We need a battery machine that drives itself round a standing pallet and wraps it in stretch film. Packaging dealers will buy it for small warehouses where loads stand anywhere, so there can be no floor tracks and no teaching for each load. Expect about 300 a year at a middle price. Loads go from 600 x 600 upwards and up to 2.2 m high, on ordinary 144 mm pallets, and the film must catch the edge of the pallet deck. Rolls are standard: 500 wide, 250 across, 76 core, up to 20 kg, changed without tools. I want at least 200% pre-stretch, to save film, and a wrapping force you can set from 25 to 75 N. Top speed is 60 m/min.

It works indoors on level concrete, among people. If it touches someone it has to stop before anything hard reaches them, and a foot under the moving film unit mustn't be crushed. Aim for EN 415-6. A snagged film can pull 300 N before it tears, and that must neither break the machine nor tip it. People will steer it by hand from pallet to pallet, and may heave on it with 300 N. Keep it to 24 V, which the dealers already service, with about 60 pallets on a charge and an overnight recharge from a wall socket. It has to go through a doorway 3.2 m high and 1.4 m wide, and travel to the customer in a van with 1.5 m of headroom. Keep it below 400 kg for the tail lift.

We're a sheet-metal and machining shop. There's money for two simple moulds but none for press tools, and the welders need parts that locate easily in jigs.

**Design reasoning**

**What the loads ask for**

The film has to run from below a 144 mm pallet deck to above 2.2 m. With film 500 wide, that takes about 1.8 m of lift if the 2.2 m stand on top of the pallet, and I allow 1.93. The worst pull is a snag with the film unit at the top: 300 N at 2.26 m, up to 70 degrees rearward. That is 300 x 0.94 x 2.26 = 637 N m of tipping moment, so the batteries go low, between the axles. Alone they leave the machine 611 N m of resistance, 26 too few. So a 22 kg steel bar is welded to the tub's floor on their right, 0.33 m ahead of the rear axle: 22 x 9.81 x 0.33 = 71 more, 682 in all. The other cases are 300 N on the handle, a 20 kg roll, and a stop from 1 m/s.

**Finding the way round a load**

A steering motor with distance sensors could follow a load, but it needs a drive, a brake and software, and ragged loads give poor readings. I let the load steer. A wheel 260 across on an arm touches the load and turns the front axle about a kingpin, and a spring pulls it back toward the pallet. Straight ahead the spring gives 402 N on an 82 mm lever, or 33 N m, which presses the feeler on with 65 N at 506 mm.

The steering turns 37 degrees to the left. With 740 of wheelbase the rear axle then circles at 740 / tan 37 = 982, and the flank at 702. The corner of a 600 square lies 424 from its centre, so a lap centred on the load clears it.

The feeler arm slides in a socket. Drawn out 200 for wrapping, it makes the machine 1.43 m wide at the worst steering angle, too wide for the door. Pushed in, the width is 1.23 m.

**Driving and stopping**

One bought transaxle with a differential drives the rear wheels: 3,000 rpm / 36 on 230 mm wheels gives 60 m/min. Its 19 N m a wheel pushes with 330 N. Rolling at 3% of the weight takes about 110 N and the film 88 at most.

A laser scanner would take the load itself for an obstacle at every corner. A polypropylene hoop does better. It is a spring bow on two pivoted shoes, and a push from ahead or from the side turns a shoe, which drives a rod onto a safety switch. The hoop runs 375 ahead of the handle's foot, the first hard part behind it when the machine runs straight. Stopping takes 55 of trip travel, 80 for 80 ms of relays and brake, and 200 of braking at 2.5 m/s2: 335 in all. In a full left turn the handle's bracket is only some 80 behind the hoop's flank, and runs 1.27 times as fast as the rear axle. Even 50 m/min would need about 370. So the controller lowers the speed with the steering angle, to 8 m/min at the left stop: 55 + 14 + 6 = 75.

**A mast that fits the van**

A telescopic mast would need extra sections, rails and chains, all for a single journey. A hinge is enough. The mast is a folded 3 mm channel, 150 x 130, that pivots forward on a 20 mm pin and is locked by two M10 bolts. Folded, the highest point is the film unit's rear edge: 715 + 535 = 1,250. The folded mast puts about 700 N m on the hinge, so 10 mm lugs pass through the thin web into 10 mm doublers. A hoist takes the mast before the bolts come out.

**Lifting the film**

A 20 x 4 screw would have to turn at 1,250 rpm for 5 m/min, and over 2.1 m it whips at about 430. A roller chain has no such limit. A 60:1 worm gearmotor at the mast head turns a 15-tooth sprocket: 36 N m / 0.0305 m = 1,180 N, rated at 1,170, against about 700 N of trolley, film unit and roll. The worm and a motor brake hold the load. An 08B chain breaks at 17.8 kN, some 25 times the weight, so I fit no fall arrester. But the worm wheel or a key can fail too, so the trolley needs a catch that grips the rails when it falls too fast. Four acetal wheels on ball bearings run in channel rails inside the mast.

A loose aluminium plate hangs under the film unit. A foot lifts or tilts it onto one of three switches, and the last 150 mm of descent run at a third of the speed.

**Stretching the film**

A plain brake on the roll can't hold a set stretch as the roll shrinks. Two rubber-covered rollers geared 69 to 21 fix it at 69/21 - 1 = 229%. Stretching takes about 150 N, so the motor needs 150 x 0.03 x (90/21 - 90/69) = 13.4 N m and has 16.

The film is laid straight past both rollers. Shutting a gate pushes an idler between them, which wraps each by 165 degrees or more and covers the nips. At a friction of 0.8 that multiplies grip by 10, so 20 N of outlet pull holds 200.

A sprung dancer sets the wrapping force. Its spring runs from 75 to 323 N on a 43 mm lever, against two strands of film on an 80 mm arm: 20 to 88 N. At the end of its swing it stops the traction. The roll drops over its spindle from above and wedges on a cone.

**Making 300 a year**

- Chassis, mast, trolley and film unit are S235 sheet, laser-cut, folded and welded. Tenons, holes and turned spigots locate many of the pieces. Others, such as the fork cheeks, have plain edges and need stops in the jigs, which are still to be drawn.
- Pins, studs and the steering head are turned, and the head's bearing seats are held to P7, m5 and g6. The main pins and axles and two of the gears are C45.
- The two moulds go to the hood, vacuum-formed in 3 mm ABS with drafted sides and 24 mm blends, and to the rollers' rubber.
- Motors, road wheels, bearings, chain, switches and most controls are bought. The board that drives the lift and film motors is our own.

**Power and wiring**

Two 12 V, 110 Ah batteries give 24 V. At full speed I estimate a draw of 24 A while wrapping, so 88 usable Ah would last 3.7 hours, or some 70 pallets at three minutes each. The 15 A charger puts that back in about six hours, plus its final taper. With the slow corners a lap takes at least 46 s, and a tall pallet of eleven laps some eight and a half minutes. For 60 of those the draw may average 10.4 A, which has to be measured.

A safety relay opens two contactors in series and both brake circuits. The mast loom crosses the hinge in a free bow. An energy chain inside the mast feeds the film unit through one plug.

**Assembly and service**

The transaxle, the pre-assembled steering head, the feeler, the handle and the bumper go onto the coated chassis first. Batteries, control plate and housing follow. The mast is built lying flat, then pinned and bolted upright. The film unit is built on a bench, hung on two studs and held by two screws. The hood opens 100 degrees, and a jack screw tensions the lift chain.

**Check against the brief**

- Load height: not shown for stretched film. Film at its full width covers 87 to 2,497 between the limit switches, from 57 below the top of the pallet deck; how far stretching narrows it is to be tested. Beyond 2 x 57 = 114, the film must run lower in its unit.
- Smallest load: the flank clears by calculation; feeler contact is to be tested.
- Roll size and tool-free change: met, though a full 250 roll passes the film unit's cover by only 3 mm as it drops on.
- Stretch: 229% by gearing; slip on the rubber is to be tested.
- Wrapping force: the spring covers about 20 to 88 N by calculation; how steadily a set force holds round corners is to be tested.
- Speed: met at 60 m/min on the straight, down to 8 in the tightest corners.
- Doorway: met as drawn, 2.90 x 1.23 m with the arm pushed in. The wider hoop and the feeler's bow must share the remaining 0.17 m with the gap that steering by hand needs, so the width is to be checked with both.
- Van: met, 1.25 m folded, with the roll off.
- Mass: 372 kg estimated with the ballast, to be weighed with catch, hoop and bow.
- Stopping on contact: missed at the sides. Ahead, the hoop needs 335 of its 375 by calculation, to be tested. The feeler on the left and the film roll on the right reach out beyond the hoop, and have no contact switch of their own against a sideways or forward touch. The hoop must reach out past the film unit, and the feeler needs a sprung bow and switch of its own, tested for clearance to the load. The shape, trip travel and stopping room of both have to be worked out. In a full right turn the handle's bracket reaches 356 x sin 55 + 38 x cos 55 = 313 from the middle, and the hoop only 312, so the wider hoop must leave stopping room there too, and the speed must fall to suit. In a full left turn the machine needs 75 of its 80 at 8 m/min, by calculation. The spring throws the steering over at each corner, and whether the drive slows as quickly is to be tested.
- Foot under the film unit: missed if the worm wheel or a key fails, for nothing then holds the 700 N of trolley, film unit and roll. The catch's tripping speed, its grip on the 4 mm rails and its stopping distance have to be worked out. In a driven descent the loose plate is to be tested.
- Snagged film, strength: to be tested. Where the film turns square, the exit idler sees 1.41 x 300 = 424 N, or 48 MPa. The dancer's roller, with two strands, sees 600 N, or 68 MPa. The dancer's 10 mm shaft twists with 300 x 0.08 = 24 N m, at 122 MPa, which is close to yield in shear, so it must be 12 mm between the arms, for 71. The open mast is soft in twist and has to be measured.
- Snagged film, tipping: not shown yet, and to be tested. I estimate 682 N m of resistance with the ballast against 637, a margin of only 7% on unweighed masses. The sum has to be redone with weighed parts, catch, hoop and bow, and the ballast must grow if it falls short. The dancer stops the drive at 88 N, about 190 N m, and the pull that builds up while the machine brakes has to be tested. Square to the pallet 330 N would lift the outer wheel without the ballast. It stands 0.40 m from the line through the left wheels and adds 88 N m there, so I estimate 370 N with it. The differential brakes both wheels alike, so weight on the right lengthens the braking by some 10, to the 200 above.
- Handle: 300 N at 835 is 250 N m. The tube sees about 44 MPa, but the stop bar, only 36 above the pivot, takes 7 kN. Its welds and the tube's wall have to be worked out for that. To be tested. Tipping is met by calculation: a lift swings the handle up to its stop, where 300 N gives at worst 300 x 1.62 = 486 N m about the rear axle, against 682.
- 24 V: met. Pallets on a charge and overnight recharge: to be tested, with the slower corners. At 24 A throughout, a charge would do only 26 tall pallets, so the draw in those corners has to be worked out, and above a mean of 10.4 A the batteries must be larger.
- EN 415-6: not shown, to be assessed once the catch, hoop and bow are drawn.
- Price: not costed.

One more weak spot: at full speed round a small pallet the feeler would swing clear after each corner and touch for only part of the lap, and whether the slow corners cure that is to be tested. At low speed the flank may pass a corner by as little as 24 mm.

The model that follows has no catch, wider hoop or bow yet. All three protect people, as does the corner speed, so each holds up the release until it is drawn and tested.

design.py (build123d, millimetres) builds the pieces and their assembly, and ends with product, the parts list, where each made piece names the folder of its shop programs. Its other words: bodies: what moves as one, the first standing still; joins: how the copies of a body hold; joints: a tree, each at 0 in the pose drawn; stops: copies that meet at the end of a range; couples: gears, screws, belts and cables; followers: pushed along until they touch; rolls: how it runs on the floor; springs: their two ends; cables: drawn only; order: each copy with the way it comes from, and how far; show: about six seconds of the product at work; along: threaded on before the wire is fixed; yearly: how many are made in a year; spec: the ratings, loads, sizes and flows of such a product; drives: what moves each axis; tools: tool points with their payload. Part 1 of 6:

FILE: design.py
"""Self-propelled pallet stretch wrapper.

x runs rearward from the seam between hood and housing, y to the machine's right, z up from the floor.
"""

import functools
import math

from build123d import *


X, Y, Z = Vector(1, 0, 0), Vector(0, 1, 0), Vector(0, 0, 1)
SIDES = (-1, 1)  # left, right
PITCH = {3: 0.5, 4: 0.7, 5: 0.8, 6: 1, 8: 1.25, 10: 1.5, 12: 1.75}  # ISO metric coarse
CLEAR = {3: 3.4, 4: 4.5, 5: 5.5, 6: 6.6, 8: 9, 10: 11, 12: 13.5}  # clearance holes

END_THREAD, CAP_THREAD, GEAR_THREAD, STUD_THREAD = (8, 18), (5, 10), (5, 12), (6, 10)  # in shaft ends: size, depth

# Body
HALF, SEAM_Z, DECK_Z, REAR_X = 280, 280, 580, 515
BROW = ((0, 547), (65, DECK_Z))  # the deck's sloping front, x and z
HOUSING_T, DECK_R, ARCH_Z = 3, 50, 310
TOP_T, TOP_HALF, TAIL_HALF = 10, 277, 205
UNDER_Z = SEAM_Z - TOP_T
TUB_X, TUB_Z, TUB_T = (-158, 258), 33, 8
FLOOR_Z = TUB_Z + TUB_T
SIDE_T, COVER_T = 10, 2
TUB_HALF = TOP_HALF - SIDE_T
WELL = (-140, 235, 225)  # battery well: front, rear, half width
COVER_HOLES = [(x, z) for x in (-140, 240) for z in (55, 150, 245)]
TAB, TAB_HOLE = (32, 30, 6), 19.5  # fixing tabs: reach, width, thickness
FRONT_TAB_X, REAR_TAB_Y = 35, 140
PAD, CARRIAGE_PAD, HINGE_PAD, SCREEN_PAD = (16, 24, 6), (20, 20, 8), (16, 54, 5), (196, 14, 4)  # tapped, welded behind thin sheet
STOP_BUTTON, GAUGE, DECK_GLAND = (200, 205), (310, 228), (405, 155)  # on the deck
ISOLATOR, ISOLATOR_HOLES, INLET, INLET_CUT, INLET_HOLES = (150, 455), 60, (60, 455), (27.5, 31.5), 36  # in the right side
BOOT_L, BOOT_T, BOOT_GRIP, BOOT_EARTH = 40, 1.5, 0.8, (6, 30)  # the inlet's shroud, stretched 6% over it, and where the earth core leaves it
SIDE_STUDS, PLATE_STUD, STUD_FLANGE, LUG_L = [(100, 385), (170, 345)], (110, 250), 0.8, 18  # the mains earth, and the strap from housing to chassis
MAINS_D, CLIP_REACH, SIDE_CLIP_Z, MAINS_CLIPS = 8, 14, 360, [(-105, 259), (-248, 110)]
MOTOR_HOLE, TILLER_HOLE = (292, -122), (-395, 130)  # for leads through the top plate

# Hood
HOOD_T, HOOD_R, HOOD_GAP, HOOD_OPEN = 3, 24, 2, 100
HOOD_HIP, HOOD_NOSE = (-160, HALF), (-472, 160)  # corners of its rim
HOOD_SLOPE, NOSE_LEAN, CHEEK_LEAN = 16, 5, 6
FLANK_LEAN = 1.5  # draft on the flanks
HOOD_RIDGE = ((-70, 273), (-402, 128))  # edge of the top facet, in plan
HOOD_CREASE, NOSE_TOP_Z = (-120, 275, 466), 385
HINGE_Y, HINGE_W, HINGE_PIN, HINGE_LEAF, HINGE_HOLE = 180, 56, 8, 5, 18
HOOD_PAD = (90, 130, 2)  # spreads a hinge's friction into the ABS
LOCK_Y, LAMP_Y, LOCK_Z, LOCK_D, LAMP_D = -108, -52, 338, 19.25, 12

# Traction
AXLE_X, WHEEL_D, WHEEL_W, WHEEL_Y = 400, 230, 60, 212
AXLE_Z = WHEEL_D / 2
HUB_L, PAD_Y, PAD_H, PAD_PITCH = 58, 180, 25, 60
FOOT_T = 12
TRACTION_MOTOR = (320, 170)  # x and z

# Steering, in a frame on the kingpin with x forward and y to the left
KING_X, STEER_POSE = -340, 32
STEER_RIGHT, STEER_LEFT = 55, 37  # further to the left, the flank would cut a long load's corner
PLATE_Z, PLATE_T = 215, 8
PLATE_UNDER = PLATE_Z - PLATE_T
PLATE_NOSE, PLATE_ROOT = (226, 40), (141, 255)
HEAD_Z, HEAD_H, HEAD_FLANGE_T, HEAD_PCD, KING_PCD = 262, 90, 12, 94, 60
CUP_SEAT, CONE_SEAT, SLIP_SEAT, BEARING_W = 61.97, 30.015, 29.98, 16  # P7, m5 and g6, for 30206 and 6206
SEAL, SEAL_ROOM = (38, 62, 7), 10  # DIN 3760
PEG_D, PEG_H, POST_R, POST_D, POST_NECK = 22, 52, 75, 18, 12.5
PEG_BUFFER, PEG_BUFFER_DROP = (20, 60, 40), 8  # bore, diameter, length: stretched over the left stop's peg, below its weld
SPRING_POST, SPRING_ANCHOR, HOOK_H, HIGH_HOOK_H = (82, 165), (-182, 234), 23.5, 27.5  # radius and angle: at full right lock the spring clears head and kingpin by 4
CAP_T, CAP_PILOT, CAP_PCD, CAP_STUB_D = 5, 2.5, 20, 10
BRIDGE_X, BRIDGE_HALF, BRIDGE_Z, BRIDGE_T, BRIDGE_FEET = (-436, -398, -306), 20, 369, 4, (-423, 11)  # it holds the steering's angle sensor
CASTER_D, CASTER_HUB, FORK_HALF, CHEEK_T = 150, 60, 85, 8

# Feeler, in a frame turned by ARM_ANGLE from the steering's
ARM_ANGLE, ARM_Y, ARM_TUBE, STUB_TUBE = 50, 96, (60, 40, 3), (50, 30, 3)
SOCKET_X, STUB_X, OUTER_X, FEELER_X = (170, 410), (70, 570), (494, 734), 704
ARM_OUT = 200  # it stands pushed in, and is drawn out so far to wrap: the flank then clears the load by 24 or more
ARM_BOLTS_X, ARM_BOLT_L, PAD_T = (325, 375), 35, 10
STUB_Y, STUB_Z = ARM_Y + 2, PLATE_UNDER - ARM_TUBE[1] + ARM_TUBE[2] + STUB_TUBE[1] / 2
OUTER_Z = STUB_Z + STUB_TUBE[1] / 2 + ARM_TUBE[1] / 2
FEELER_D, FEELER_W, FEELER_HUB, FEELER_Z = 260, 85, 75, 100
ROD_D, ROD_L, BOSS_D, BOSS_L, BOSS_Z = 25, 322, 42, 66, 178
BOSS_SCREW_Z = 189

# Tiller
TILLER_X, PIVOT_Z, TAIL_Z, KNEE_Z, TILLER_LEAN, TILLER_DOWN = 332, 122, 84, 460, 30, 60
TILLER_TUBE, TILLER_L = (40, 50, 3), 447
HEAD_TUBE, HEAD_L, HEAD_PLATE_T = (60, 80, 2), 106, 3
GRIP_D, GRIP_WALL, GRIP_R, GRIP_HALF, GRIP_Z = 20, 2, 40, 125, (385, 525)
BRACKET_HALF, BAR_D, BUTTON_Y, PLUG_T = 30, 16, 18, 12
HEAD_LUG, HEAD_LUG_X = (14, 14, 5), 21  # for the lid's screws
TILLER_SPRING_Z, TILLER_POST_X, EYE_L, TILLER_LEAD_Z = PLATE_UNDER - HOOK_H, 125, 22, 240
TILLER_LEAD_D, TILLER_CLIP = 5, (185, -12)  # a clip on the steering plate keeps the buttons' lead off wheel and floor

# Bumper
HOOP_HALF, HOOP_T, HOOP_Z, HOOP_H = 312, 10, 20, 65
HOOP_END_X, HOOP_STRAIGHT, HOOP_R, HOOP_TURN, HOOP_FLAT = -285, 280, 900, 22, 12
SHOE_X, SHOE_H, SHOE_T, HOOP_HOLES = (-350, -215), 100, 6, [(-337, 32), (-337, 73)]
SLEEVE_R, SLEEVE_L = 12.45, 2 * BRACKET_HALF - 0.6  # the tiller's pivot, and each shoe's
SHOE_PIVOT_X, SHOE_SWING, SHOE_PIN, SHOE_LUG_Z, SHOE_LUG_T = SHOE_X[1] - SHOE_T - SLEEVE_R, 10, (16, 60, 12), 108, 15
SHOE_NECK, SHOE_SHOULDER = 16, 32
GUIDE_X, GUIDE_Y, GUIDE_Z, GUIDE_L, GUIDE_D, BUMPER_PAD = -195, 235, 75, 90, 25, (60, 6)
BUMPER_ROD_X = (SHOE_X[1] + 2, GUIDE_X + GUIDE_L + 5)

# Mast
MAST_X, MAST_HALF, MAST_T, MAST_TOP, SPLIT_Z, STUB_BOTTOM = 385, 75, 3, 2900, 595, 240
MAST_IN, EAR_GAP = MAST_HALF - MAST_T, 0.5
MAST_CAP_HALF = MAST_IN - 0.2  # room for the powder on cap and mast
STUB_HALF = MAST_HALF + EAR_GAP  # the mast swings freely between the stub's ears
RAIL, RAIL_R, RAIL_Z = (50, 25, 4), 4, (35, 2720)  # welded on one gauge bar, with the mast pinned and bolted to its stub
RAIL_X = REAR_X - RAIL[0] / 2
FOLD, FOLD_ANGLE, FOLD_BAR, LUG_R, LUG_T, LUG_Y = (358, 715), 90, 20, 24, 10, 40
LUG_FOOT, DOUBLER, DOUBLER_Z, UPPER_DOUBLER_Z = (45, 440), (136, 155, 10), 437, (600, 823)  # they bear the folded mast's 700 N m
TENON, UPPER_TENON_Z, LOWER_TENON_Z, TENON_PLAY = 9, (696, 795), (452, 580), 0.2  # each lug passes through the web and is slot-welded to its doubler: under 100 MPa, folded
UPPER_LUG_Y = LUG_Y - 0.3 - LUG_T  # its inner face
LIFTING_BAR = (497, 2775)  # x and z: the hoist's sling goes round it
LOCK_BOLT, EAR_T, LOCK_PLATE_T, CAP_SCREW = (448, 620), 5, 10, (480, 2876)
LIFT_Y, LIFT_Z, WORM_OFFSET, GEARBOX_X, GEARBOX_PCD = 22, 2850, 40, 327, 75
CHAIN_X, CHAIN_PITCH, CHAIN_LINKS, TEETH = 416, 12.7, 362, 15  # 08B-1
CHAIN_R, CHAIN_W = CHAIN_PITCH / 2 / math.sin(math.pi / TEETH), 14.6
CHAIN_SPAN = (CHAIN_LINKS - TEETH) * CHAIN_PITCH / 2
IDLER_Z = LIFT_Z - CHAIN_SPAN
GUARD_X, GUARD_HALF, GUARD_Z, GUARD_T = (399, 430), 61, (IDLER_Z - 44, IDLER_Z + 50), 2
IDLER_SEAT_D, JACK_Z, JACK_L = 40, GUARD_Z[1] + 2, 50  # a screw pushes the idler down its slot
SHIELD_SCREW, MOTOR_LEAD = (14, 1644), (9, 2605)  # y and z on the mast's front
SHIELD_Y, SHIELD_Z, SHIELD_T, SHIELD_LIP, SHIELD_POST = (-23, 65), (1600, 1722), 1.5, 8, (16, 16)  # between the leads and the lift chain
TRUNKING, TRUNKING_L, TRUNKING_Y, TRUNKING_Z = (25, 16, 1), 750, 28, (1720, 860, 1900)
LOOM_D, LOOM_X, LOOM_CLIP_Z, BOX_GLAND_Y, HANGING_D = 14, 445, 820, 100, 8
ENERGY_CHAIN, ENERGY_R, ENERGY_X, ENERGY_LOOP_Z, FIXED_END_Z = (22, 15), 60, 451, 1000, 1680  # its width and height, bend and place
END_PAD, END_L, END_HOLES = (24, 40, 6), 36, 16  # for its end brackets
BOX_X, BOX_Y, BOX_Z, BOX_T = (283, 513), 172, (1288, 1653), 2
BOX_GAP = 0.5  # a side, between its back and its front
BOX_HOLES = [(430, 1490), (430, 1545), (400, 1490), (400, 1590)]  # the last two hold the terminals too
BOX_FRONT_HOLES = [(x, z) for x in (BOX_X[0] + 22, BOX_X[1] - 22) for z in (BOX_Z[0] + BOX_T + PAD[0] / 2, BOX_Z[1] - BOX_T - PAD[0] / 2)]
SCREEN, SCREEN_CUT, SCREEN_HOLES = (398, 1540), (192, 138), (180, 154)  # 7-inch panel
BOX_BUTTONS = [(x, 1385) for x in (373, 473, 423, 323)]  # start, key, release, sounder
BOX_LEADS, HANGING_GLAND, HANGING_LEAD = [(400, 1636), (400, 1612)], (ENERGY_X, 110), (ENERGY_X, 1758)  # lift motor and limits enter ahead of the chain's plane

LIFT_DOWN, LIFT_UP = 620, 1310  # at the lower limit the film's edge is 87 above the floor, 57 below a pallet's deck
TROLLEY_X, TROLLEY_HALF, TROLLEY_T, TROLLEY_Z = (472, 550), 44, 5, (685, 1345)
TROLLEY_WHEEL_Z, TROLLEY_PLATE_T, BUFFER_H = (725, 1265), 6, 20
ATTACHMENT, ATTACHMENT_HOLE = (23.2, 20.3, 1.6), (4.3, 13.1)  # 08B-1 M2 plate: length, reach, thickness; hole, and its distance from the pins
STRAND_Y, ANCHOR_T, WEB_Y, WEB_Z = LIFT_Y - CHAIN_R, 6, (12, 24), 1280
ANCHOR_X, ANCHOR_Y = CHAIN_X + CHAIN_W / 2 - ATTACHMENT[2], STRAND_Y + ATTACHMENT_HOLE[1]
ANCHOR_HOLES_Z = [IDLER_Z + (pin + 0.5) * CHAIN_PITCH for pin in range(56, 60)]
ANCHOR_Z = (ANCHOR_HOLES_Z[0] - 7, ANCHOR_HOLES_Z[-1] + 7)
FLAG_X, FLAG_Z, FLAG_T, FLAG_HOLES_Z, FLAG_THREAD = 439, (1444, 1484), 6, (1454, 1474), (5, 11)
FIXED_END_Y = MAST_IN - END_PAD[2]
MOVING_END_Y = FIXED_END_Y - 2 * ENERGY_R
LIMIT_X, OVERRUN = FLAG_X - 2, 10  # the flag passes a switch's face, and trips it short of the buffer
SENSOR_REACH, SENSOR_L, BRACKET_T, SWITCH_OUT = 34, 35, 4, 10
TROLLEY_LEAD, TROLLEY_CLIP = (529, 1170), (RAIL_X, -22)

# Film carriage. The film is laid round the lead-in idler and straight past both rubber rollers; the gate then pushes its idler in between them,
# and the film lies 165 degrees or more round each: at a friction of 0.8 they hold 200 N, and stretching takes 150.
# It goes on round the dancer, and leaves between the window's two idlers, up to 70 degrees rearward
CAR_X, CAR_Y, CAR_Z, CAR_PLATE_T, SHELL_T = (550, 814), (-135, 133), (662, 1227), 6, 3
CAR_R, CAR_LIP, LID_Z, LID_T = (35, 45), 6, 1283.5, 1.5
BASE_TOP, HEAD_UNDER = CAR_Z[0] + CAR_PLATE_T, CAR_Z[1] - CAR_PLATE_T
WINDOW = (594, 760, 682, 1210)
SHELL_FLANGE, SHELL_END_Y = (610, 127), -89
CAR_HOLES, CAR_STUDS, STUD_NECK, STUD_HEAD, KEYHOLE_L = [(20, 720), (20, 930)], [(-22, 1170), (22, 1170)], 12, 20, 20  # it hangs on the studs, and is screwed fast through the open gate
MODULE, PINION_TEETH, WHEEL_TEETH, MOTOR_TEETH, GEAR_W, GEAR_HUB = 1.5, 21, 69, 90, 20, 4.5  # 229% stretch
HUB_D, HUB_FLANGE, HUB_PCD = 26, 56, 42
SLOW, FAST = (745, 76), (745, -45)
SLOW_SPAN, FAST_SPAN, ROLLER_SPAN = MODULE * (MOTOR_TEETH + WHEEL_TEETH) / 2, MODULE * (MOTOR_TEETH + PINION_TEETH) / 2, SLOW[1] - FAST[1]
MOTOR_ALONG = (FAST_SPAN**2 - SLOW_SPAN**2 + ROLLER_SPAN**2) / (2 * ROLLER_SPAN)
FILM_MOTOR = (FAST[0] - math.sqrt(FAST_SPAN**2 - MOTOR_ALONG**2), FAST[1] + MOTOR_ALONG)  # its gear meshes with both rollers'
UNIT_H, UNIT_HOLES, UNIT_BASE, MOTOR_PCD, FILM_MOTOR_L = 16.5, 53, 6.5, 56, 230
ROLLER_D, ROLLER_TUBE, ROLLER_Z = 60, (55, 3), (687, 1207)
ROLLER_SEAT, ROLLER_SEAT_L, ROLLER_GRIP, END_FLANGE = 49.5, 30, 0.04, 1.5  # the ends are pressed into the ground tube
GEAR_Z = CAR_Z[1] + UNIT_H
FIXED_IDLERS, IDLER_TUBE, IDLER_L = [(675, 92), (676, -113), (744, -116)], (30, 2), 519  # the lead-in, and the two in the window
IDLER_FLOAT, TIGHT_SEAT, SLIDING_SEAT = 2, 10.01, 9.98  # the lower bearing locates an idler; the upper one slides on its stud, clear of the shoulder
DANCER_PIVOT, DANCER_ARM, DANCER_TAIL, DANCER_SWING, ARM_T, BUSH_T = (612, -20), 80, 45, 30, 5, 7  # it stores 80 mm of film
DANCER_ANCHOR, ANCHOR_SLEEVE, DANCER_PIN_D, DANCER_SLOT_W, DANCER_HOOK_H, ANGLE_HOLES, ANGLE_H = (567, 80), (6.4, 10, 25), 10, 12, 12, 48, 12
GATE_HINGE, GATE_IDLER, GATE_TUBE_AT, GATE_TUBE, GATE_Y, GATE_T = (800, -72), (722, 5), (797, 14), (25, 2), (-82, 130), 2
LATCH, LATCH_TRAVEL, GATE_SENSOR, PILLARS = (850, 100), 6, (788, 120), [(590, 105), (790, -112)]
ARM_Z = (BASE_TOP + BUSH_T, HEAD_UNDER - BUSH_T - ARM_T)
IDLER_Z0 = (BASE_TOP + HEAD_UNDER - IDLER_L - IDLER_FLOAT) / 2
SPINDLE, SPINDLE_FOOT, FOOT_D, ROLL_SPRING_L, SPINDLE_CAP = (762, 261), 12, 90, 45, (38, 5)
HOLDER_T, HOLDER_L, HOLDER_TAPER, CORE_SLEEVE, CORE_GUIDE_L = 12, 42, 5, (21, 25, 300), 40  # the roll drops on over guide, spring and cap, which all stay on the spindle
SPINDLE_L = SPINDLE_FOOT + HOLDER_L + CORE_SLEEVE[2] + CORE_GUIDE_L + 3 + ROLL_SPRING_L
ROLL_D, ROLL_W, CORE_D, CORE_L = 250, 500, 76, 510
ROLL_Z = BASE_TOP + SPINDLE_FOOT + HOLDER_T
TRIP_T, TRIP_PINS, SPACER = 4, [(625, -121), (785, -110), (575, 100), (790, 205)], (6.4, 10, 20)  # the plate hangs loose on four spacers
TRIP_SWITCHES, TRIP_REACH = [(670, -65), (625, 180), (850, 150)], ROLL_D / 2 + 6  # in series; the plate reaches beyond the roll and the gate's latch
TRIP_Z = BASE_TOP - SPACER[2]
TRIP_LIFT = CAR_Z[0] - TRIP_Z - 4.4  # up to the spindle screw's head
PHOTOCELL, HEAD_LEAD = (600, 2), (598, 55)
PLUG, PLUG_CUT, PLUG_HOLES = (-80, 1020), (22, 22), 30  # an angled bulkhead housing, size 3A: its hood lies along the shell
PLUG_W, PLUG_AXIS, PLUG_MOUTH, PLUG_L = 27, 15, 32, 68  # 30 high over its lever, in the 35 between shell and mast

BATTERY, BATTERY_X = (175, 330, 220), (-40, 139)
BALLAST, BALLAST_AT = (160, 80, 220), (70, 222)  # right of the batteries, and behind the room that the bumper's switch needs to come out
CLAMP_X, CLAMP_T, STOP_STRIP = (-170, 246), 6, (280, 12)
CHARGER, CHARGER_HOLES = (-234, -75), 186
PANEL_X, PANEL_T, PANEL_HALF, PANEL_TOP, PANEL_FEET = 330, 4, 200, 550, (353, 150)
DIN_RAIL, DIN_RAIL_L, DIN_HOLES = (-60, 490), 260, 240  # y and z on the control plate
CONTROLLER, CONTACTORS, FUSE, BRANCH_FUSES, BOARD = (-128, 365), [(-12, 402), (-12, 330)], (140, 490), (140, 530), (118, 370)
CONTROLLER_HOLES, CONTACTOR_HOLES, FUSE_HOLES = 124, 56, 84
BOARD_SIZE, BOARD_HOLES, STANDOFF_H = (150, 110, 1.6), (140, 100), 10
PLC, RELAY, STRIP, *BRAKE_RELAYS = [(y, DIN_RAIL[1]) for y in (-133, -54.5, 35, -23, -6.5)]  # the last two: traction, lift
PANEL_LEAD = (115, 452)
LOOM_GROMMET, MOTOR_GROMMET, TILLER_GROMMET, TROLLEY_GROMMET, LEAD_GROMMET, AXLE_GROMMET = (16, 24), (14, 20), (6, 12), (8, 14), (14, 20), (46, 54)  # bore and hole
BOX_GROMMET = TROLLEY_GROMMET
BOARD_TERMINALS = {"supply": (62, 12), "lift": (-22, 44), "film": (28, 44), "brake": (-45, -47), "control": (20, -47)}


def sin(degrees):
    return math.sin(math.radians(degrees))


def cos(degrees):
    return math.cos(math.radians(degrees))


def polar(r, degrees, centre=(0, 0)):
    return centre[0] + r * cos(degrees), centre[1] + r * sin(degrees)


def ring_of(pcd, centre=(0, 0)):
    """Four holes on a pitch circle."""
    return [polar(pcd / 2, 45 + 90 * k, centre) for k in range(4)]


def pair(centre, pitch):
    return [(centre[0] + s * pitch / 2, centre[1]) for s in SIDES]


def corners_of(size, centre=(0, 0)):
    return [(centre[0] + a * size[0] / 2, centre[1] + b * size[1] / 2) for a in SIDES for b in SIDES]


def at(point, way=Z, x=None):
    """A place whose z axis points along way."""
    return Location(Plane(origin=point, z_dir=way, x_dir=x or (Y if abs(Vector(way).X) > 0.99 else X - Vector(way) * Vector(way).X)))


def outline(*corners):
    """A face through corners (u, v), or (u, v, radius) where one is rounded."""
    runs = []
    for k, corner in enumerate(corners):
        a, p, b = (Vector(*corners[(k + j) % len(corners)][:2]) for j in (-1, 0, 1))
        if len(corner) < 3 or not corner[2]:
            runs.append([p])
            continue
        u, v = (a - p).normalized(), (b - p).normalized()
        half = math.acos(u.dot(v)) / 2
        reach = corner[2] / math.tan(half)
        runs.append([p + u * reach, p + (u + v).normalized() * corner[2] * (1 / math.sin(half) - 1), p + v * reach])
    edges = []
    for run, following in zip(runs, runs[1:] + runs[:1]):
        if len(run) == 3:
            edges.append(Edge.make_three_point_arc(*run))
        if (run[-1] - following[0]).length > 1e-6:
            edges.append(Edge.make_line(run[-1], following[0]))
    face = Face(Wire(edges))
    return face if face.normal_at().Z > 0 else -face


def strip(t, *corners):
    """The section of a bent sheet: its outer face runs through corners (u, v, outer radius), turning left."""
    points = [Vector(*c[:2]) for c in corners]
    normals = [Z.cross((b - a).normalized()) for a, b in zip(points, points[1:])]
    inner = []
    for k, p in enumerate(points):
        m, n = normals[max(k - 1, 0)], normals[min(k, len(normals) - 1)]
        q = p + (m + n) * (t / (1 + m.dot(n)))
        inner.append((q.X, q.Y, corners[k][2] - t if len(corners[k]) > 2 else 0))
    return outline(*corners, *inner[::-1])


def rectangle(u0, u1, v0, v1, r=0):
    return outline((u0, v0, r), (u1, v0, r), (u1, v1, r), (u0, v1, r))


def chamfered(*corners):
    """A turned profile through corners (r, z), or (r, z, chamfer)."""
    points = []
    for k, corner in enumerate(corners):
        p = Vector(*corner[:2])
        steps = [(Vector(*corners[(k + j) % len(corners)][:2]) - p).normalized() * corner[2] for j in (-1, 1)] if len(corner) > 2 else [Vector()]
        points += [(round((p + s).X, 4), round((p + s).Y, 4)) for s in steps]
    return points


# Features, each added to or cut from the part that is being built
BASE = (Align.CENTER, Align.CENTER, Align.MIN)
CUT = Mode.SUBTRACT


def along_x(face, x0, x1, mode=Mode.ADD):
    """Extrudes a face drawn in y and z."""
    extrude(Plane.YZ.offset(x0) * face, x1 - x0, dir=X, mode=mode)


def along_y(face, y0, y1, mode=Mode.ADD):
    """Extrudes a face drawn in x and z."""
    extrude(Plane.XZ.offset(-y0) * face, y1 - y0, dir=Y, mode=mode)


def along_z(face, z0, z1, mode=Mode.ADD):
    extrude(Plane.XY.offset(z0) * face, z1 - z0, dir=Z, mode=mode)


def block(x0, x1, y0, y1, z0, z1, mode=Mode.ADD):
    with Locations(((x0 + x1) / 2, (y0 + y1) / 2, (z0 + z1) / 2)):
        Box(abs(x1 - x0), abs(y1 - y0), abs(z1 - z0), mode=mode)


def bosses(d, length, way, points, mode=Mode.ADD):
    with Locations(*[at(p, way) for p in points]):
        Cylinder(d / 2, length, align=BASE, mode=mode)


def holes(d, depth, way, points):
    bosses(d, depth, way, points, CUT)


def lathe(profile, mode=Mode.ADD):
    revolve(Plane.XZ * outline(*profile), Axis.Z, mode=mode)


def blind_thread(d, depth, way, point):
    """A tapped hole, with the tap drill three pitches deeper and its point."""
    core, floor = round(d - PITCH[d] + 0.01, 1), depth + 3 * PITCH[d]
    holes(d, depth, way, [point])
    holes(core, floor, way, [point])
    with Locations(at(Vector(point) + way * floor, way)):
        Cone(core / 2, 0, core / 2 / math.tan(math.radians(59)), align=BASE, mode=CUT)


def hexagon(flats, z0, z1, mode=Mode.ADD):
    along_z(outline(*[polar(flats / 2 / cos(30), 60 * k) for k in range(6)]), z0, z1, mode)


def box_tube(section, z0, z1):
    """Hollow section along z, with a corner radius of one and a half walls."""
    w, h, wall = section
    along_z(rectangle(-w / 2, w / 2, -h / 2, h / 2, 1.5 * wall), z0, z1)
    along_z(rectangle(wall - w / 2, w / 2 - wall, wall - h / 2, h / 2 - wall, 0.5 * wall), z0, z1, CUT)


def keyseat(width, floor, z0, z1):
    """A round-ended seat for a DIN 6885 key, on the shaft's +x side."""
    along_x(rectangle(-width / 2, width / 2, z0, z1, width / 2), floor, floor + 2 * width, CUT)


def make_turned(profile):
    with BuildPart() as part:
        lathe(profile)
    return part.part


def make_ring(bore, d, length):
    with BuildPart() as ring:
        Cylinder(d / 2, length, align=BASE)
        if bore:
            Cylinder(bore / 2, length, align=BASE, mode=CUT)
    return ring.part


def make_flat(face, t, *drilled):
    """A flat plate on z = 0, with holes (diameter, centres)."""
    with BuildPart() as plate:
        along_z(face, 0, t)
        for d, centres in drilled:
            holes(d, t, Z, centres)
    return plate.part


def upright(y, t):
    """Stands a flat plate, drawn in x and z, on the plane y; t is signed, toward the side that it fills."""
    return Location(Plane.XZ.offset(-max(y, y + t)))


# Chassis: one weldment
STEER = Pos(KING_X, 0, 0) * Rot(0, 0, 180 + STEER_POSE)
PEG_LEAD, BUFFER_LEAD = [math.degrees(2 * math.asin((PEG_D + d) / 4 / POST_R)) for d in (PEG_D, PEG_BUFFER[1])]
CHASSIS_PEGS = [polar(POST_R, 180 - STEER_RIGHT - PEG_LEAD, (KING_X, 0)), polar(POST_R, 180 + STEER_LEFT + BUFFER_LEAD, (KING_X, 0))]
BRIDGE_SCREWS_XY = [(BRIDGE_FEET[0], s * BRIDGE_FEET[1]) for s in SIDES]
FRONT_TABS = [(FRONT_TAB_X, s * (HALF - HOUSING_T - TAB_HOLE)) for s in SIDES]
REAR_TABS = [(REAR_X - HOUSING_T - TAB_HOLE, s * REAR_TAB_Y) for s in SIDES]
CHARGER_FEET = [(CHARGER[0], CHARGER[1] + s * CHARGER_HOLES / 2) for s in SIDES]
PANEL_SCREWS_XY = [(PANEL_FEET[0], s * PANEL_FEET[1]) for s in SIDES]
RIB_ANGLE = math.degrees(math.atan2(HOOD_HIP[1] - HOOD_NOSE[1], HOOD_HIP[0] - HOOD_NOSE[0]))


def make_top_plate():
    half = [(HOOD_NOSE[0] + 1, HOOD_NOSE[1] - 1, HOOD_R), (HOOD_HIP[0] - 5, TOP_HALF), (TUB_X[1], TOP_HALF), (TUB_X[1] + 15, TAIL_HALF, 10), (REAR_X, TAIL_HALF, 5), (REAR_X, STUB_HALF + 0.3), (MAST_X, STUB_HALF + 0.3)]
    with BuildPart() as plate:
        along_z(outline(*half, *[(c[0], -c[1], *c[2:]) for c in half[::-1]]), 0, TOP_T)
        along_z(rectangle(WELL[0], WELL[1], -WELL[2], WELL[2], 20), 0, TOP_T, CUT)
        holes(76.4, TOP_T, Z, [(KING_X, 0)])
        holes(8, TOP_T, Z, ring_of(HEAD_PCD, (KING_X, 0)) + [(x, 0) for x in CLAMP_X])  # M8
        holes(6, TOP_T, Z, FRONT_TABS + PANEL_SCREWS_XY + CHARGER_FEET + BRIDGE_SCREWS_XY + MAINS_CLIPS)  # M6
        holes(CLEAR[6], TOP_T, Z, REAR_TABS)
        holes(12.2, TOP_T, Z, [*CHASSIS_PEGS, SPRING_ANCHOR])
        holes(AXLE_GROMMET[1], TOP_T, Z, [MOTOR_HOLE])
        holes(LEAD_GROMMET[1], TOP_T, Z, [TILLER_HOLE])
    return plate.part


def make_tub():
    with BuildPart() as tub:
        along_y(strip(TUB_T, (TUB_X[0], UNDER_Z), (TUB_X[0], TUB_Z, 18), (TUB_X[1], TUB_Z, 18), (TUB_X[1], UNDER_Z)), -TUB_HALF, TUB_HALF)
        holes(GUIDE_D, TUB_T, X, [(TUB_X[0], s * GUIDE_Y, GUIDE_Z) for s in SIDES])
    return tub.part


def make_side_plate():
    with BuildPart() as plate:
        along_z(rectangle(*TUB_X, TUB_Z, UNDER_Z), 0, SIDE_T)
        along_z(rectangle(TUB_X[0] + 45, TUB_X[1] - 45, 105, UNDER_Z - 40, 20), 0, SIDE_T, CUT)  # service window
        holes(6, SIDE_T, Z, COVER_HOLES)  # M6
    return plate.part


def make_side_cover():
    return make_flat(rectangle(TUB_X[0] - 3, TUB_X[1] + 4, TUB_Z, SEAM_Z - 1, 3), COVER_T, (CLEAR[6], COVER_HOLES))


def make_nose_rib():
    return make_flat(outline((0, 0), (-270, 0), (-270, -12), (-110, -42), (0, -42)), 6)


def make_hanger():
    foot = AXLE_Z + PAD_H + FOOT_T
    return make_flat(outline((TUB_X[1], UNDER_Z), (TUB_X[1], 215), (AXLE_X - 40, foot), (AXLE_X + 40, foot), (REAR_X - 25, UNDER_Z)), 8)


def make_axle_foot():
    return make_flat(rectangle(-44, 44, -20, 20, 4), FOOT_T, (8, [(s * PAD_PITCH / 2, 0) for s in SIDES]))  # M8


def make_battery_stop():
    length, width = STOP_STRIP
    return make_flat(rectangle(-length / 2, length / 2, -width / 2, width / 2, 2), 6)


def make_ballast():
    """22 kg against a snagged film's pull."""
    length, width, height = BALLAST
    return make_flat(rectangle(-length / 2, length / 2, -width / 2, width / 2), height)


SPIGOT = [(0, -5), (6, -5, 0.5), (6, 0)]
STOP_PEG = chamfered(*SPIGOT, (PEG_D / 2, 0), (PEG_D / 2, PEG_H, 1), (0, PEG_H))


def make_stop_peg():
    return make_turned(STOP_PEG)


def post_groove(hook):
    return POST_NECK, hook - 3.5, hook + 3.5


def post_profile(hook):
    """A spring's anchor, with the hook in its groove."""
    neck, low, high = post_groove(hook)
    return chamfered(*SPIGOT, (POST_D / 2, 0), (POST_D / 2, low), (neck / 2, low), (neck / 2, high), (POST_D / 2, high), (POST_D / 2, high + 8, 1), (0, high + 8))


def make_post():
    return make_turned(post_profile(HOOK_H))


def make_high_post():
    return make_turned(post_profile(HIGH_HOOK_H))


def make_pad(size, d, centres=((0, 0),)):
    w, h, t = size
    return make_flat(rectangle(-w / 2, w / 2, -h / 2, h / 2, 2), t, (d, centres))


def make_screw_pad():
    return make_pad(PAD, 6)  # M6


def make_carriage_pad():
    return make_pad(CARRIAGE_PAD, 8)  # M8


def make_hinge_pad():
    return make_pad(HINGE_PAD, 5, [(0, s * HINGE_HOLE) for s in SIDES])  # M5


def make_screen_pad():
    return make_pad(SCREEN_PAD, 4, [(s * SCREEN_HOLES[0] / 2, 0) for s in SIDES])  # M4


def make_end_pad():
    return make_pad(END_PAD, 4, [(0, s * END_HOLES / 2) for s in SIDES])  # M4


def make_head_lug():
    return make_pad(HEAD_LUG, 4)  # M4


def make_sensor_bracket():
    return make_flat(outline((0, -19), (SENSOR_REACH + 13, -12, 8), (SENSOR_REACH + 13, 12, 8), (0, 19)), BRACKET_T, (12, [(SENSOR_REACH, 0)]))  # M12 x 1


def make_lock_keeper():
    return make_flat(outline((4, 0), (34, 0), (34, 78, 5), (-8, 78, 2), (-8, 66), (10, 66, 2), (10, 30), (4, 24)), 4)


# Housing
def make_deck():
    with BuildPart() as deck:
        inner = HALF - HOUSING_T
        along_y(strip(HOUSING_T, (REAR_X, SEAM_Z), (REAR_X, DECK_Z, DECK_R), (*BROW[1], 6), BROW[0]), -inner, inner)
        block(MAST_X - 2, REAR_X, -MAST_HALF - 7, MAST_HALF + 7, SEAM_Z, DECK_Z, CUT)
        for s in SIDES:
            block(MAST_X - LUG_FOOT[0] - 2, MAST_X, s * (LUG_Y - 2), s * (LUG_Y + LUG_T + 2), DECK_Z - HOUSING_T, DECK_Z, CUT)  # for the hinge lugs
            block(REAR_X - HOUSING_T, REAR_X, s * TAIL_HALF, s * inner, SEAM_Z, ARCH_Z, CUT)  # wheel arch
        holes(22.3, HOUSING_T, -Z, [(*STOP_BUTTON, DECK_Z)])
        holes(25.4, HOUSING_T, -Z, [(*DECK_GLAND, DECK_Z)])
        along_z(rectangle(GAUGE[0] - 20, GAUGE[0] + 20, GAUGE[1] - 12, GAUGE[1] + 12, 1), DECK_Z - HOUSING_T, DECK_Z, CUT)
        holes(CLEAR[4], HOUSING_T, -Z, [(GAUGE[0] + s * 28, GAUGE[1], DECK_Z) for s in SIDES])
        holes(CLEAR[5], HINGE_LEAF + HOUSING_T + 1, -FIXED_UP, [p.position for p in DECK_HINGE_SCREWS])
    return deck.part


def make_housing_side():
    return make_flat(outline((0, SEAM_Z), (378, SEAM_Z, 10), (400, ARCH_Z, 10), (REAR_X, ARCH_Z), (REAR_X, DECK_Z, DECK_R), (*BROW[1], 6), BROW[0]), HOUSING_T)


def make_switch_side():
    """The right side, with the battery isolator and the charger's mains inlet."""
    (x, z), (w, h) = INLET, INLET_CUT
    with BuildPart() as side:
        add(make_housing_side())
        along_z(rectangle(x - w / 2, x + w / 2, z - h / 2, z + h / 2, 1), 0, HOUSING_T, CUT)  # IEC 60320 C14, with fuse drawer
        holes(3, HOUSING_T, Z, pair(INLET, INLET_HOLES))  # M3
        holes(22.3, HOUSING_T, Z, [ISOLATOR])
        holes(CLEAR[4], HOUSING_T, Z, pair(ISOLATOR, ISOLATOR_HOLES))
    return side.part


def make_tab(d=CLEAR[6]):
    return make_flat(outline((0, -TAB[1] / 2), (TAB[0], -TAB[1] / 2, 6), (TAB[0], TAB[1] / 2, 6), (0, TAB[1] / 2)), TAB[2], (d, [(TAB_HOLE, 0)]))


def make_tapped_tab():
    return make_tab(6)  # M6


# Hood and its hinges
BROW_SLOPE = math.degrees(math.atan2(BROW[1][1] - BROW[0][1], BROW[1][0] - BROW[0][0]))
FIXED_UP, HOOD_UP = Vector(-sin(BROW_SLOPE), 0, cos(BROW_SLOPE)), Vector(-sin(HOOD_SLOPE), 0, cos(HOOD_SLOPE))
HOOD_PIN = Vector(BROW[0][0], 0, BROW[0][1]) + (FIXED_UP + HOOD_UP) * (HINGE_PIN / (1 + FIXED_UP.dot(HOOD_UP)))
FIXED_LEAVES = [at(HOOD_PIN + Y * s * HINGE_Y, FIXED_UP) for s in SIDES]
MOVING_LEAVES = [at(HOOD_PIN + Y * s * HINGE_Y, HOOD_UP) for s in SIDES]
DECK_HINGE_SCREWS = [p * Pos(HINGE_HOLE, s * HINGE_HOLE, HINGE_LEAF - HINGE_PIN) for p in FIXED_LEAVES for s in SIDES]
HOOD_HINGE_SCREWS = [p * Pos(-HINGE_HOLE, s * HINGE_HOLE, HINGE_LEAF - HINGE_PIN) for p in MOVING_LEAVES for s in SIDES]
NOSE_OUT = Vector(-cos(NOSE_LEAN), 0, sin(NOSE_LEAN))


def on_nose(y, z):
    return Vector(HOOD_NOSE[0] + (z - SEAM_Z) * sin(NOSE_LEAN) / cos(NOSE_LEAN), y, z)


def on_top(x, y):
    return Vector(x, y, BROW[0][1] + x * sin(HOOD_SLOPE) / cos(HOOD_SLOPE))


def hood_facets():
    """Each facet as a point on it and its outward normal."""
    ridge = [on_top(*p) for p in HOOD_RIDGE]
    rise = ridge[1] - on_nose(ridge[1].Y, NOSE_TOP_Z)
    right = [
        (Vector(*HOOD_HIP, SEAM_Z), Vector(0, cos(FLANK_LEAN), sin(FLANK_LEAN))),
        (Vector(*HOOD_HIP, SEAM_Z), Vector(-sin(RIB_ANGLE) * cos(CHEEK_LEAN), cos(RIB_ANGLE) * cos(CHEEK_LEAN), sin(CHEEK_LEAN))),
        (ridge[0], (ridge[1] - ridge[0]).cross(Vector(HOOD_CREASE) - ridge[0]).normalized() * -1),  # shoulder
    ]
    left = [(Vector(p.X, -p.Y, p.Z), Vector(n.X, -n.Y, n.Z)) for p, n in right]
    return [(ridge[0], HOOD_UP), (on_nose(0, SEAM_Z), NOSE_OUT), (ridge[1], rise.cross(Y).normalized()), *right, *left]


@functools.cache
def hood_body(wall, more=()):
    """The facets, blended by HOOD_R; less a wall, it is the room inside. It runs on below the rim and behind the seam."""
    with BuildPart() as body:
        block(-600, 200, -400, 400, SEAM_Z - 100, 700)
        for point, normal in [*hood_facets(), *more]:
            split(bisect_by=Plane(origin=Vector(point) - Vector(normal) * HOOD_R, z_dir=normal), keep=Keep.BOTTOM)
        offset(amount=HOOD_R - wall, kind=Kind.ARC)
    return body.part


def make_hood():
    with BuildPart() as hood:
        add(hood_body(0))
        add(hood_body(HOOD_T), mode=CUT)
        block(-600, -HOOD_GAP, -400, 400, SEAM_Z + 0.1, 700, Mode.INTERSECT)
        holes(CLEAR[5], HINGE_LEAF + HOOD_T + 1, -HOOD_UP, [p.position for p in HOOD_HINGE_SCREWS])
        holes(LOCK_D, HOOD_T + 2, -NOSE_OUT, [on_nose(LOCK_Y, LOCK_Z) + NOSE_OUT])
        holes(LAMP_D, HOOD_T + 2, -NOSE_OUT, [on_nose(LAMP_Y, LOCK_Z) + NOSE_OUT])  # the charger's lamp is seen through it
    return hood.part


def make_hood_pad():
    w, h, t = HOOD_PAD
    return make_flat(rectangle(10 - w, 10, -h / 2, h / 2, 8), t, (CLEAR[5], [(0, s * HINGE_HOLE) for s in SIDES]))


# Steering head: a sealed cartridge, pressed together on the bench. The cone is tight on a short seat; the upper bearing slides on, and the cap clamps it to a spacer
CUP_DEPTH, FLANGE_Z = SEAL_ROOM + BEARING_W, SEAM_Z - HEAD_Z
FLANGE_TOP = FLANGE_Z + HEAD_FLANGE_T
HEAD_HOUSING = chamfered((CUP_SEAT / 2, 0, 1), (38, 0, 1), (38, FLANGE_Z), (55, FLANGE_Z, 0.5), (55, FLANGE_TOP, 0.5), (38, FLANGE_TOP), (38, HEAD_H, 1), (CUP_SEAT / 2, HEAD_H, 1), (CUP_SEAT / 2, HEAD_H - BEARING_W), (27, HEAD_H - BEARING_W), (27, CUP_DEPTH), (CUP_SEAT / 2, CUP_DEPTH))
CONE_Z = HEAD_Z + CUP_DEPTH - 17.25
KINGPIN_SHOULDER, KINGPIN_L = CONE_Z - PLATE_Z, HEAD_Z + HEAD_H - PLATE_Z - CAP_PILOT - 0.5
CONE_END, KINGPIN_FLANGE_T = KINGPIN_SHOULDER + BEARING_W, 8
KINGPIN = chamfered((0, -5), (15, -5, 1), (15, 0), (38, 0, 0.5), (38, KINGPIN_FLANGE_T, 0.5), (SEAL[0] / 2, KINGPIN_FLANGE_T), (SEAL[0] / 2, KINGPIN_SHOULDER, 0.5), (CONE_SEAT / 2, KINGPIN_SHOULDER), (CONE_SEAT / 2, CONE_END), (SLIP_SEAT / 2, CONE_END), (SLIP_SEAT / 2, KINGPIN_L, 1), (0, KINGPIN_L))


def make_head_housing():
    with BuildPart() as housing:
        lathe(HEAD_HOUSING)
        holes(CLEAR[8], FLANGE_TOP, Z, ring_of(HEAD_PCD))
    return housing.part


def make_kingpin():
    with BuildPart() as pin:
        lathe(KINGPIN)
        holes(8, KINGPIN_FLANGE_T, Z, ring_of(KING_PCD))  # M8
        for p in ring_of(CAP_PCD):
            blind_thread(*CAP_THREAD, -Z, (*p, KINGPIN_L))
    return pin.part


SPACER_L = HEAD_Z + HEAD_H - CONE_Z - 2 * BEARING_W  # ground to suit each head's bearings, for 0 to 0.05 of end play


def spacer_profile(stock=0):
    return chamfered((15.2, 0, 0.3), (19, 0, 0.3), (19, SPACER_L + stock, 0.3 + stock), (15.2, SPACER_L + stock, 0.3 + stock))


def make_bearing_spacer():
    return make_turned(spacer_profile())


CAP_Z = HEAD_Z + HEAD_H
CAP_L = BRIDGE_Z + ANGLE_H - CAP_Z
KINGPIN_CAP = chamfered((0, -CAP_PILOT), (14.97, -CAP_PILOT, 0.5), (14.97, 0), (19, 0, 0.5), (19, CAP_T, 0.5), (CAP_STUB_D / 2, CAP_T), (CAP_STUB_D / 2, CAP_L, 0.5), (0, CAP_L))


def make_kingpin_cap():
    """The upper bearing centres it, and its stub turns the angle sensor."""
    with BuildPart() as cap:
        lathe(KINGPIN_CAP)
        holes(CLEAR[5], CAP_PILOT + CAP_T, Z, [(*p, -CAP_PILOT) for p in ring_of(CAP_PCD)])
    return cap.part


def make_sensor_bridge():
    (toe, back, tip), middle = BRIDGE_X, (SEAM_Z + BRIDGE_Z) / 2
    with BuildPart() as bridge:
        along_y(strip(BRIDGE_T, (toe, SEAM_Z), (back, SEAM_Z, 9), (back, middle)), -BRIDGE_HALF, BRIDGE_HALF)
        along_y(strip(BRIDGE_T, (tip, BRIDGE_Z), (back - BRIDGE_T, BRIDGE_Z, 9), (back - BRIDGE_T, middle)), -BRIDGE_HALF, BRIDGE_HALF)
        holes(CLEAR[6], BRIDGE_T, Z, [(*p, SEAM_Z) for p in BRIDGE_SCREWS_XY])
        holes(CAP_STUB_D + 4, BRIDGE_T, -Z, [(KING_X, 0, BRIDGE_Z)])
        holes(4, BRIDGE_T, -Z, [(*p, BRIDGE_Z) for p in pair((KING_X, 0), ANGLE_HOLES)])  # M4
    return bridge.part


def make_end_washer():
    return make_ring(CLEAR[8], 30, 4)


def make_sprocket_washer():
    return make_ring(CLEAR[6], 30, 4)


# Steering plate: one weldment
PLATE_POSTS = [polar(POST_R, 0), polar(*SPRING_POST)]
SKIRT_ANGLE = math.degrees(math.atan2(PLATE_ROOT[1] - PLATE_NOSE[1], PLATE_ROOT[0] - PLATE_NOSE[0]))
BAR_REACH = TILLER_TUBE[0] / 2 + BAR_D / 2
TILLER_BARS = [(TILLER_X - BAR_REACH, PIVOT_Z + 36), polar(BAR_REACH, 180 - TILLER_DOWN, polar(36, 270 - TILLER_DOWN, (TILLER_X, PIVOT_Z)))]  # upright, down


def make_steering_plate():
    face = outline((PLATE_NOSE[0], -PLATE_NOSE[1] - 6, 5), PLATE_NOSE, PLATE_ROOT, (88, 294, 5), (5, 200, 20), (-95, 100, 30), (-95, -100, 30), (100, -100, 30))
    return make_flat(face, PLATE_T, (30.4, [(0, 0)]), (CLEAR[8], ring_of(KING_PCD)), (12.2, [*PLATE_POSTS, (TILLER_POST_X, 0)]), (6, [TILLER_CLIP]))  # M6


def make_skirt():
    return make_flat(rectangle(3, 222, -34, 0), 6)


def make_fork_cheek():
    z = CASTER_D / 2
    return make_flat(outline((-60, PLATE_UNDER), (-24, z - 26, 22), (24, z - 26, 22), (60, PLATE_UNDER)), CHEEK_T, (20.3, [(0, z)]))


def make_axle_spacer():
    return make_ring(22, 28, 2 * (FORK_HALF - CHEEK_T))


FRONT_AXLE_D, FRONT_AXLE_L = 19.96, 2 * (FORK_HALF + CASTER_HUB) - 0.5  # a slip fit in 6204 bearings


def make_rod(d, length):
    """Bright bar, tapped at both ends."""
    with BuildPart() as rod:
        Cylinder(d / 2, length, align=BASE)
        blind_thread(*END_THREAD, Z, (0, 0, 0))
        blind_thread(*END_THREAD, -Z, (0, 0, length))
    return rod.part


def make_front_axle():
    return make_rod(FRONT_AXLE_D, FRONT_AXLE_L)

def make_tiller_cheek():
    face = outline((165, PLATE_UNDER), (190, 150, 30), (255, 119, 30), (TILLER_X + 24, PIVOT_Z - 31, 20), (TILLER_X + 24, PIVOT_Z + 26, 20), (TILLER_X - 24, 180, 20), (PLATE_NOSE[0], PLATE_UNDER))
    return make_flat(face, CHEEK_T, (16.3, [(TILLER_X, PIVOT_Z)]))


def make_stop_bar():
    return make_ring(0, BAR_D, 2 * BRACKET_HALF)


# Feeler arm
def make_arm_socket():
    """Along z; its +y face looks up."""
    with BuildPart() as socket:
        box_tube(ARM_TUBE, *SOCKET_X)
        holes(CLEAR[10], ARM_TUBE[2], X, [(-ARM_TUBE[0] / 2, STUB_Z - PLATE_UNDER + ARM_TUBE[1] / 2, z) for z in ARM_BOLTS_X])
    return socket.part


def make_clamp_pad():
    return make_flat(rectangle(ARM_BOLTS_X[0] - 18, ARM_BOLTS_X[1] + 18, -13, 13, 3), PAD_T, (10, [(x, 0) for x in ARM_BOLTS_X]))  # M10


def make_arm_stub():
    with BuildPart() as stub:
        box_tube(STUB_TUBE, *STUB_X)
    return stub.part


def make_outer_arm():
    with BuildPart() as arm:
        box_tube(ARM_TUBE, *OUTER_X)
        holes(BOSS_D, ARM_TUBE[1], Y, [(0, -ARM_TUBE[1] / 2, FEELER_X)])
    return arm.part


def make_arm_cap():
    w, h, wall = ARM_TUBE
    return make_flat(rectangle(-w / 2, w / 2, -h / 2, h / 2, 1.5 * wall), 3)


FEELER_BOSS = chamfered((12.6, 0, 0.5), (BOSS_D / 2 - 0.08, 0, 1), (BOSS_D / 2 - 0.08, BOSS_L, 1), (12.6, BOSS_L, 0.5))
FEELER_ROD = chamfered((0, 0.5), (9.98, 0.5, 1), (9.98, FEELER_HUB), (ROD_D / 2, FEELER_HUB), (ROD_D / 2, ROD_L, 1.5), (0, ROD_L))


def make_feeler_boss():
    with BuildPart() as boss:
        lathe(FEELER_BOSS)
        for way in (X, -Y):
            holes(8, BOSS_D / 2, way, [(0, 0, BOSS_SCREW_Z - BOSS_Z)])  # M8
    return boss.part


def make_feeler_rod():
    with BuildPart() as rod:
        lathe(FEELER_ROD)
        blind_thread(*END_THREAD, Z, (0, 0, 0.5))
    return rod.part


# Tiller: both tubes are drawn from the knee
def make_tiller_leg():
    with BuildPart() as leg:
        box_tube(TILLER_TUBE, TAIL_Z - KNEE_Z, 20)
        split(bisect_by=Plane(origin=(0, 0, 0), z_dir=(-sin(TILLER_LEAN / 2), 0, cos(TILLER_LEAN / 2))), keep=Keep.BOTTOM)
        holes(25, TILLER_TUBE[1], Y, [(0, -TILLER_TUBE[1] / 2, PIVOT_Z - KNEE_Z)])
        holes(TILLER_GROMMET[1], TILLER_TUBE[2], X, [(-TILLER_TUBE[0] / 2, 0, TILLER_LEAD_Z - KNEE_Z)])  # for the buttons' lead
    return leg.part


def make_tiller_shaft():
    with BuildPart() as shaft:
        box_tube(TILLER_TUBE, -20, TILLER_L)
        split(bisect_by=Plane(origin=(0, 0, 0), z_dir=(sin(TILLER_LEAN / 2), 0, cos(TILLER_LEAN / 2))), keep=Keep.TOP)
    return shaft.part


def make_tiller_head():
    w, h, wall = HEAD_TUBE
    with BuildPart() as head:
        along_z(rectangle(-w / 2, w / 2, -h / 2, h / 2, 8), 0, HEAD_L)
        along_z(rectangle(wall - w / 2, w / 2 - wall, wall - h / 2, h / 2 - wall, 8 - wall), 0, HEAD_L, CUT)
    return head.part


def make_head_floor():
    w, h, wall = TILLER_TUBE
    with BuildPart() as floor:
        along_z(rectangle(-HEAD_TUBE[0] / 2, HEAD_TUBE[0] / 2, -HEAD_TUBE[1] / 2, HEAD_TUBE[1] / 2, 8), 0, HEAD_PLATE_T)
        along_z(rectangle(wall - w / 2, w / 2 - wall, wall - h / 2, h / 2 - wall, 2), 0, HEAD_PLATE_T, CUT)
    return floor.part


def make_head_lid():
    return make_flat(rectangle(-HEAD_TUBE[0] / 2, HEAD_TUBE[0] / 2, -HEAD_TUBE[1] / 2, HEAD_TUBE[1] / 2, 8), HEAD_PLATE_T, (16.2, [(0, s * BUTTON_Y) for s in SIDES]), (CLEAR[4], pair((0, 0), 2 * HEAD_LUG_X)))


def make_grip():
    with BuildPart() as grip:
        with BuildLine(Plane.YZ) as path:
            FilletPolyline((TILLER_TUBE[1] / 2, GRIP_Z[0]), (GRIP_HALF, GRIP_Z[0]), (GRIP_HALF, GRIP_Z[1]), (HEAD_TUBE[1] / 2, GRIP_Z[1]), radius=GRIP_R)
        with BuildSketch(Plane(origin=(0, TILLER_TUBE[1] / 2, GRIP_Z[0]), z_dir=Y)):
            Circle(GRIP_D / 2)
            Circle(GRIP_D / 2 - GRIP_WALL, mode=CUT)
        sweep(path=path.wire())
    return grip.part


def make_tiller_plug():
    w, h, wall = TILLER_TUBE
    return make_flat(rectangle(-w / 2, w / 2, -h / 2, h / 2, 1.5 * wall), PLUG_T, (10, [(0, 0)]))  # M10


def make_spring_eye():
    return make_flat(outline((0, -14), (0, 14), (-EYE_L, 11, 5), (-EYE_L, -11, 5)), 5, (8, [(10 - EYE_L, 0)]))


PIVOT_SLEEVE = chamfered((8.1, 0, 0.5), (SLEEVE_R, 0, 0.5), (SLEEVE_R, SLEEVE_L, 0.5), (8.1, SLEEVE_L, 0.5))
TILLER_FOOT = chamfered((0, -26), (29, -26, 2), (29, -17, 2), (16, -12), (16, 0, 1), (3.9, 0), (3.9, 2.5), (5, 2.5), (5, 16, 1), (0, 16))  # M10 stud


def make_pivot_sleeve():
    return make_turned(PIVOT_SLEEVE)


def make_tiller_foot():
    return make_turned(TILLER_FOOT)


def pin_profile(d, grip):
    return chamfered((0, -5), (15, -5, 1.5), (15, 0), (d / 2, 0), (d / 2, grip, 1), (0, grip))


TILLER_PIN_D, MAST_PIN_D, LUG_BORE = 16, 19.95, 20  # the lugs are reamed in line, so the rails meet truly each time
TILLER_PIN_FLOAT = 1  # its washer seats on the pin, and never draws the cheeks onto the sleeve
TILLER_PIN_L, MAST_PIN_L = 2 * (BRACKET_HALF + CHEEK_T) + TILLER_PIN_FLOAT, 2 * (LUG_Y + LUG_T) + 0.3


def make_pin(d, grip):
    with BuildPart() as pin:
        lathe(pin_profile(d, grip))
        blind_thread(*END_THREAD, -Z, (0, 0, grip))
    return pin.part


def make_tiller_pin():
    return make_pin(TILLER_PIN_D, TILLER_PIN_L)


def make_mast_pin():
    return make_pin(MAST_PIN_D, MAST_PIN_L)
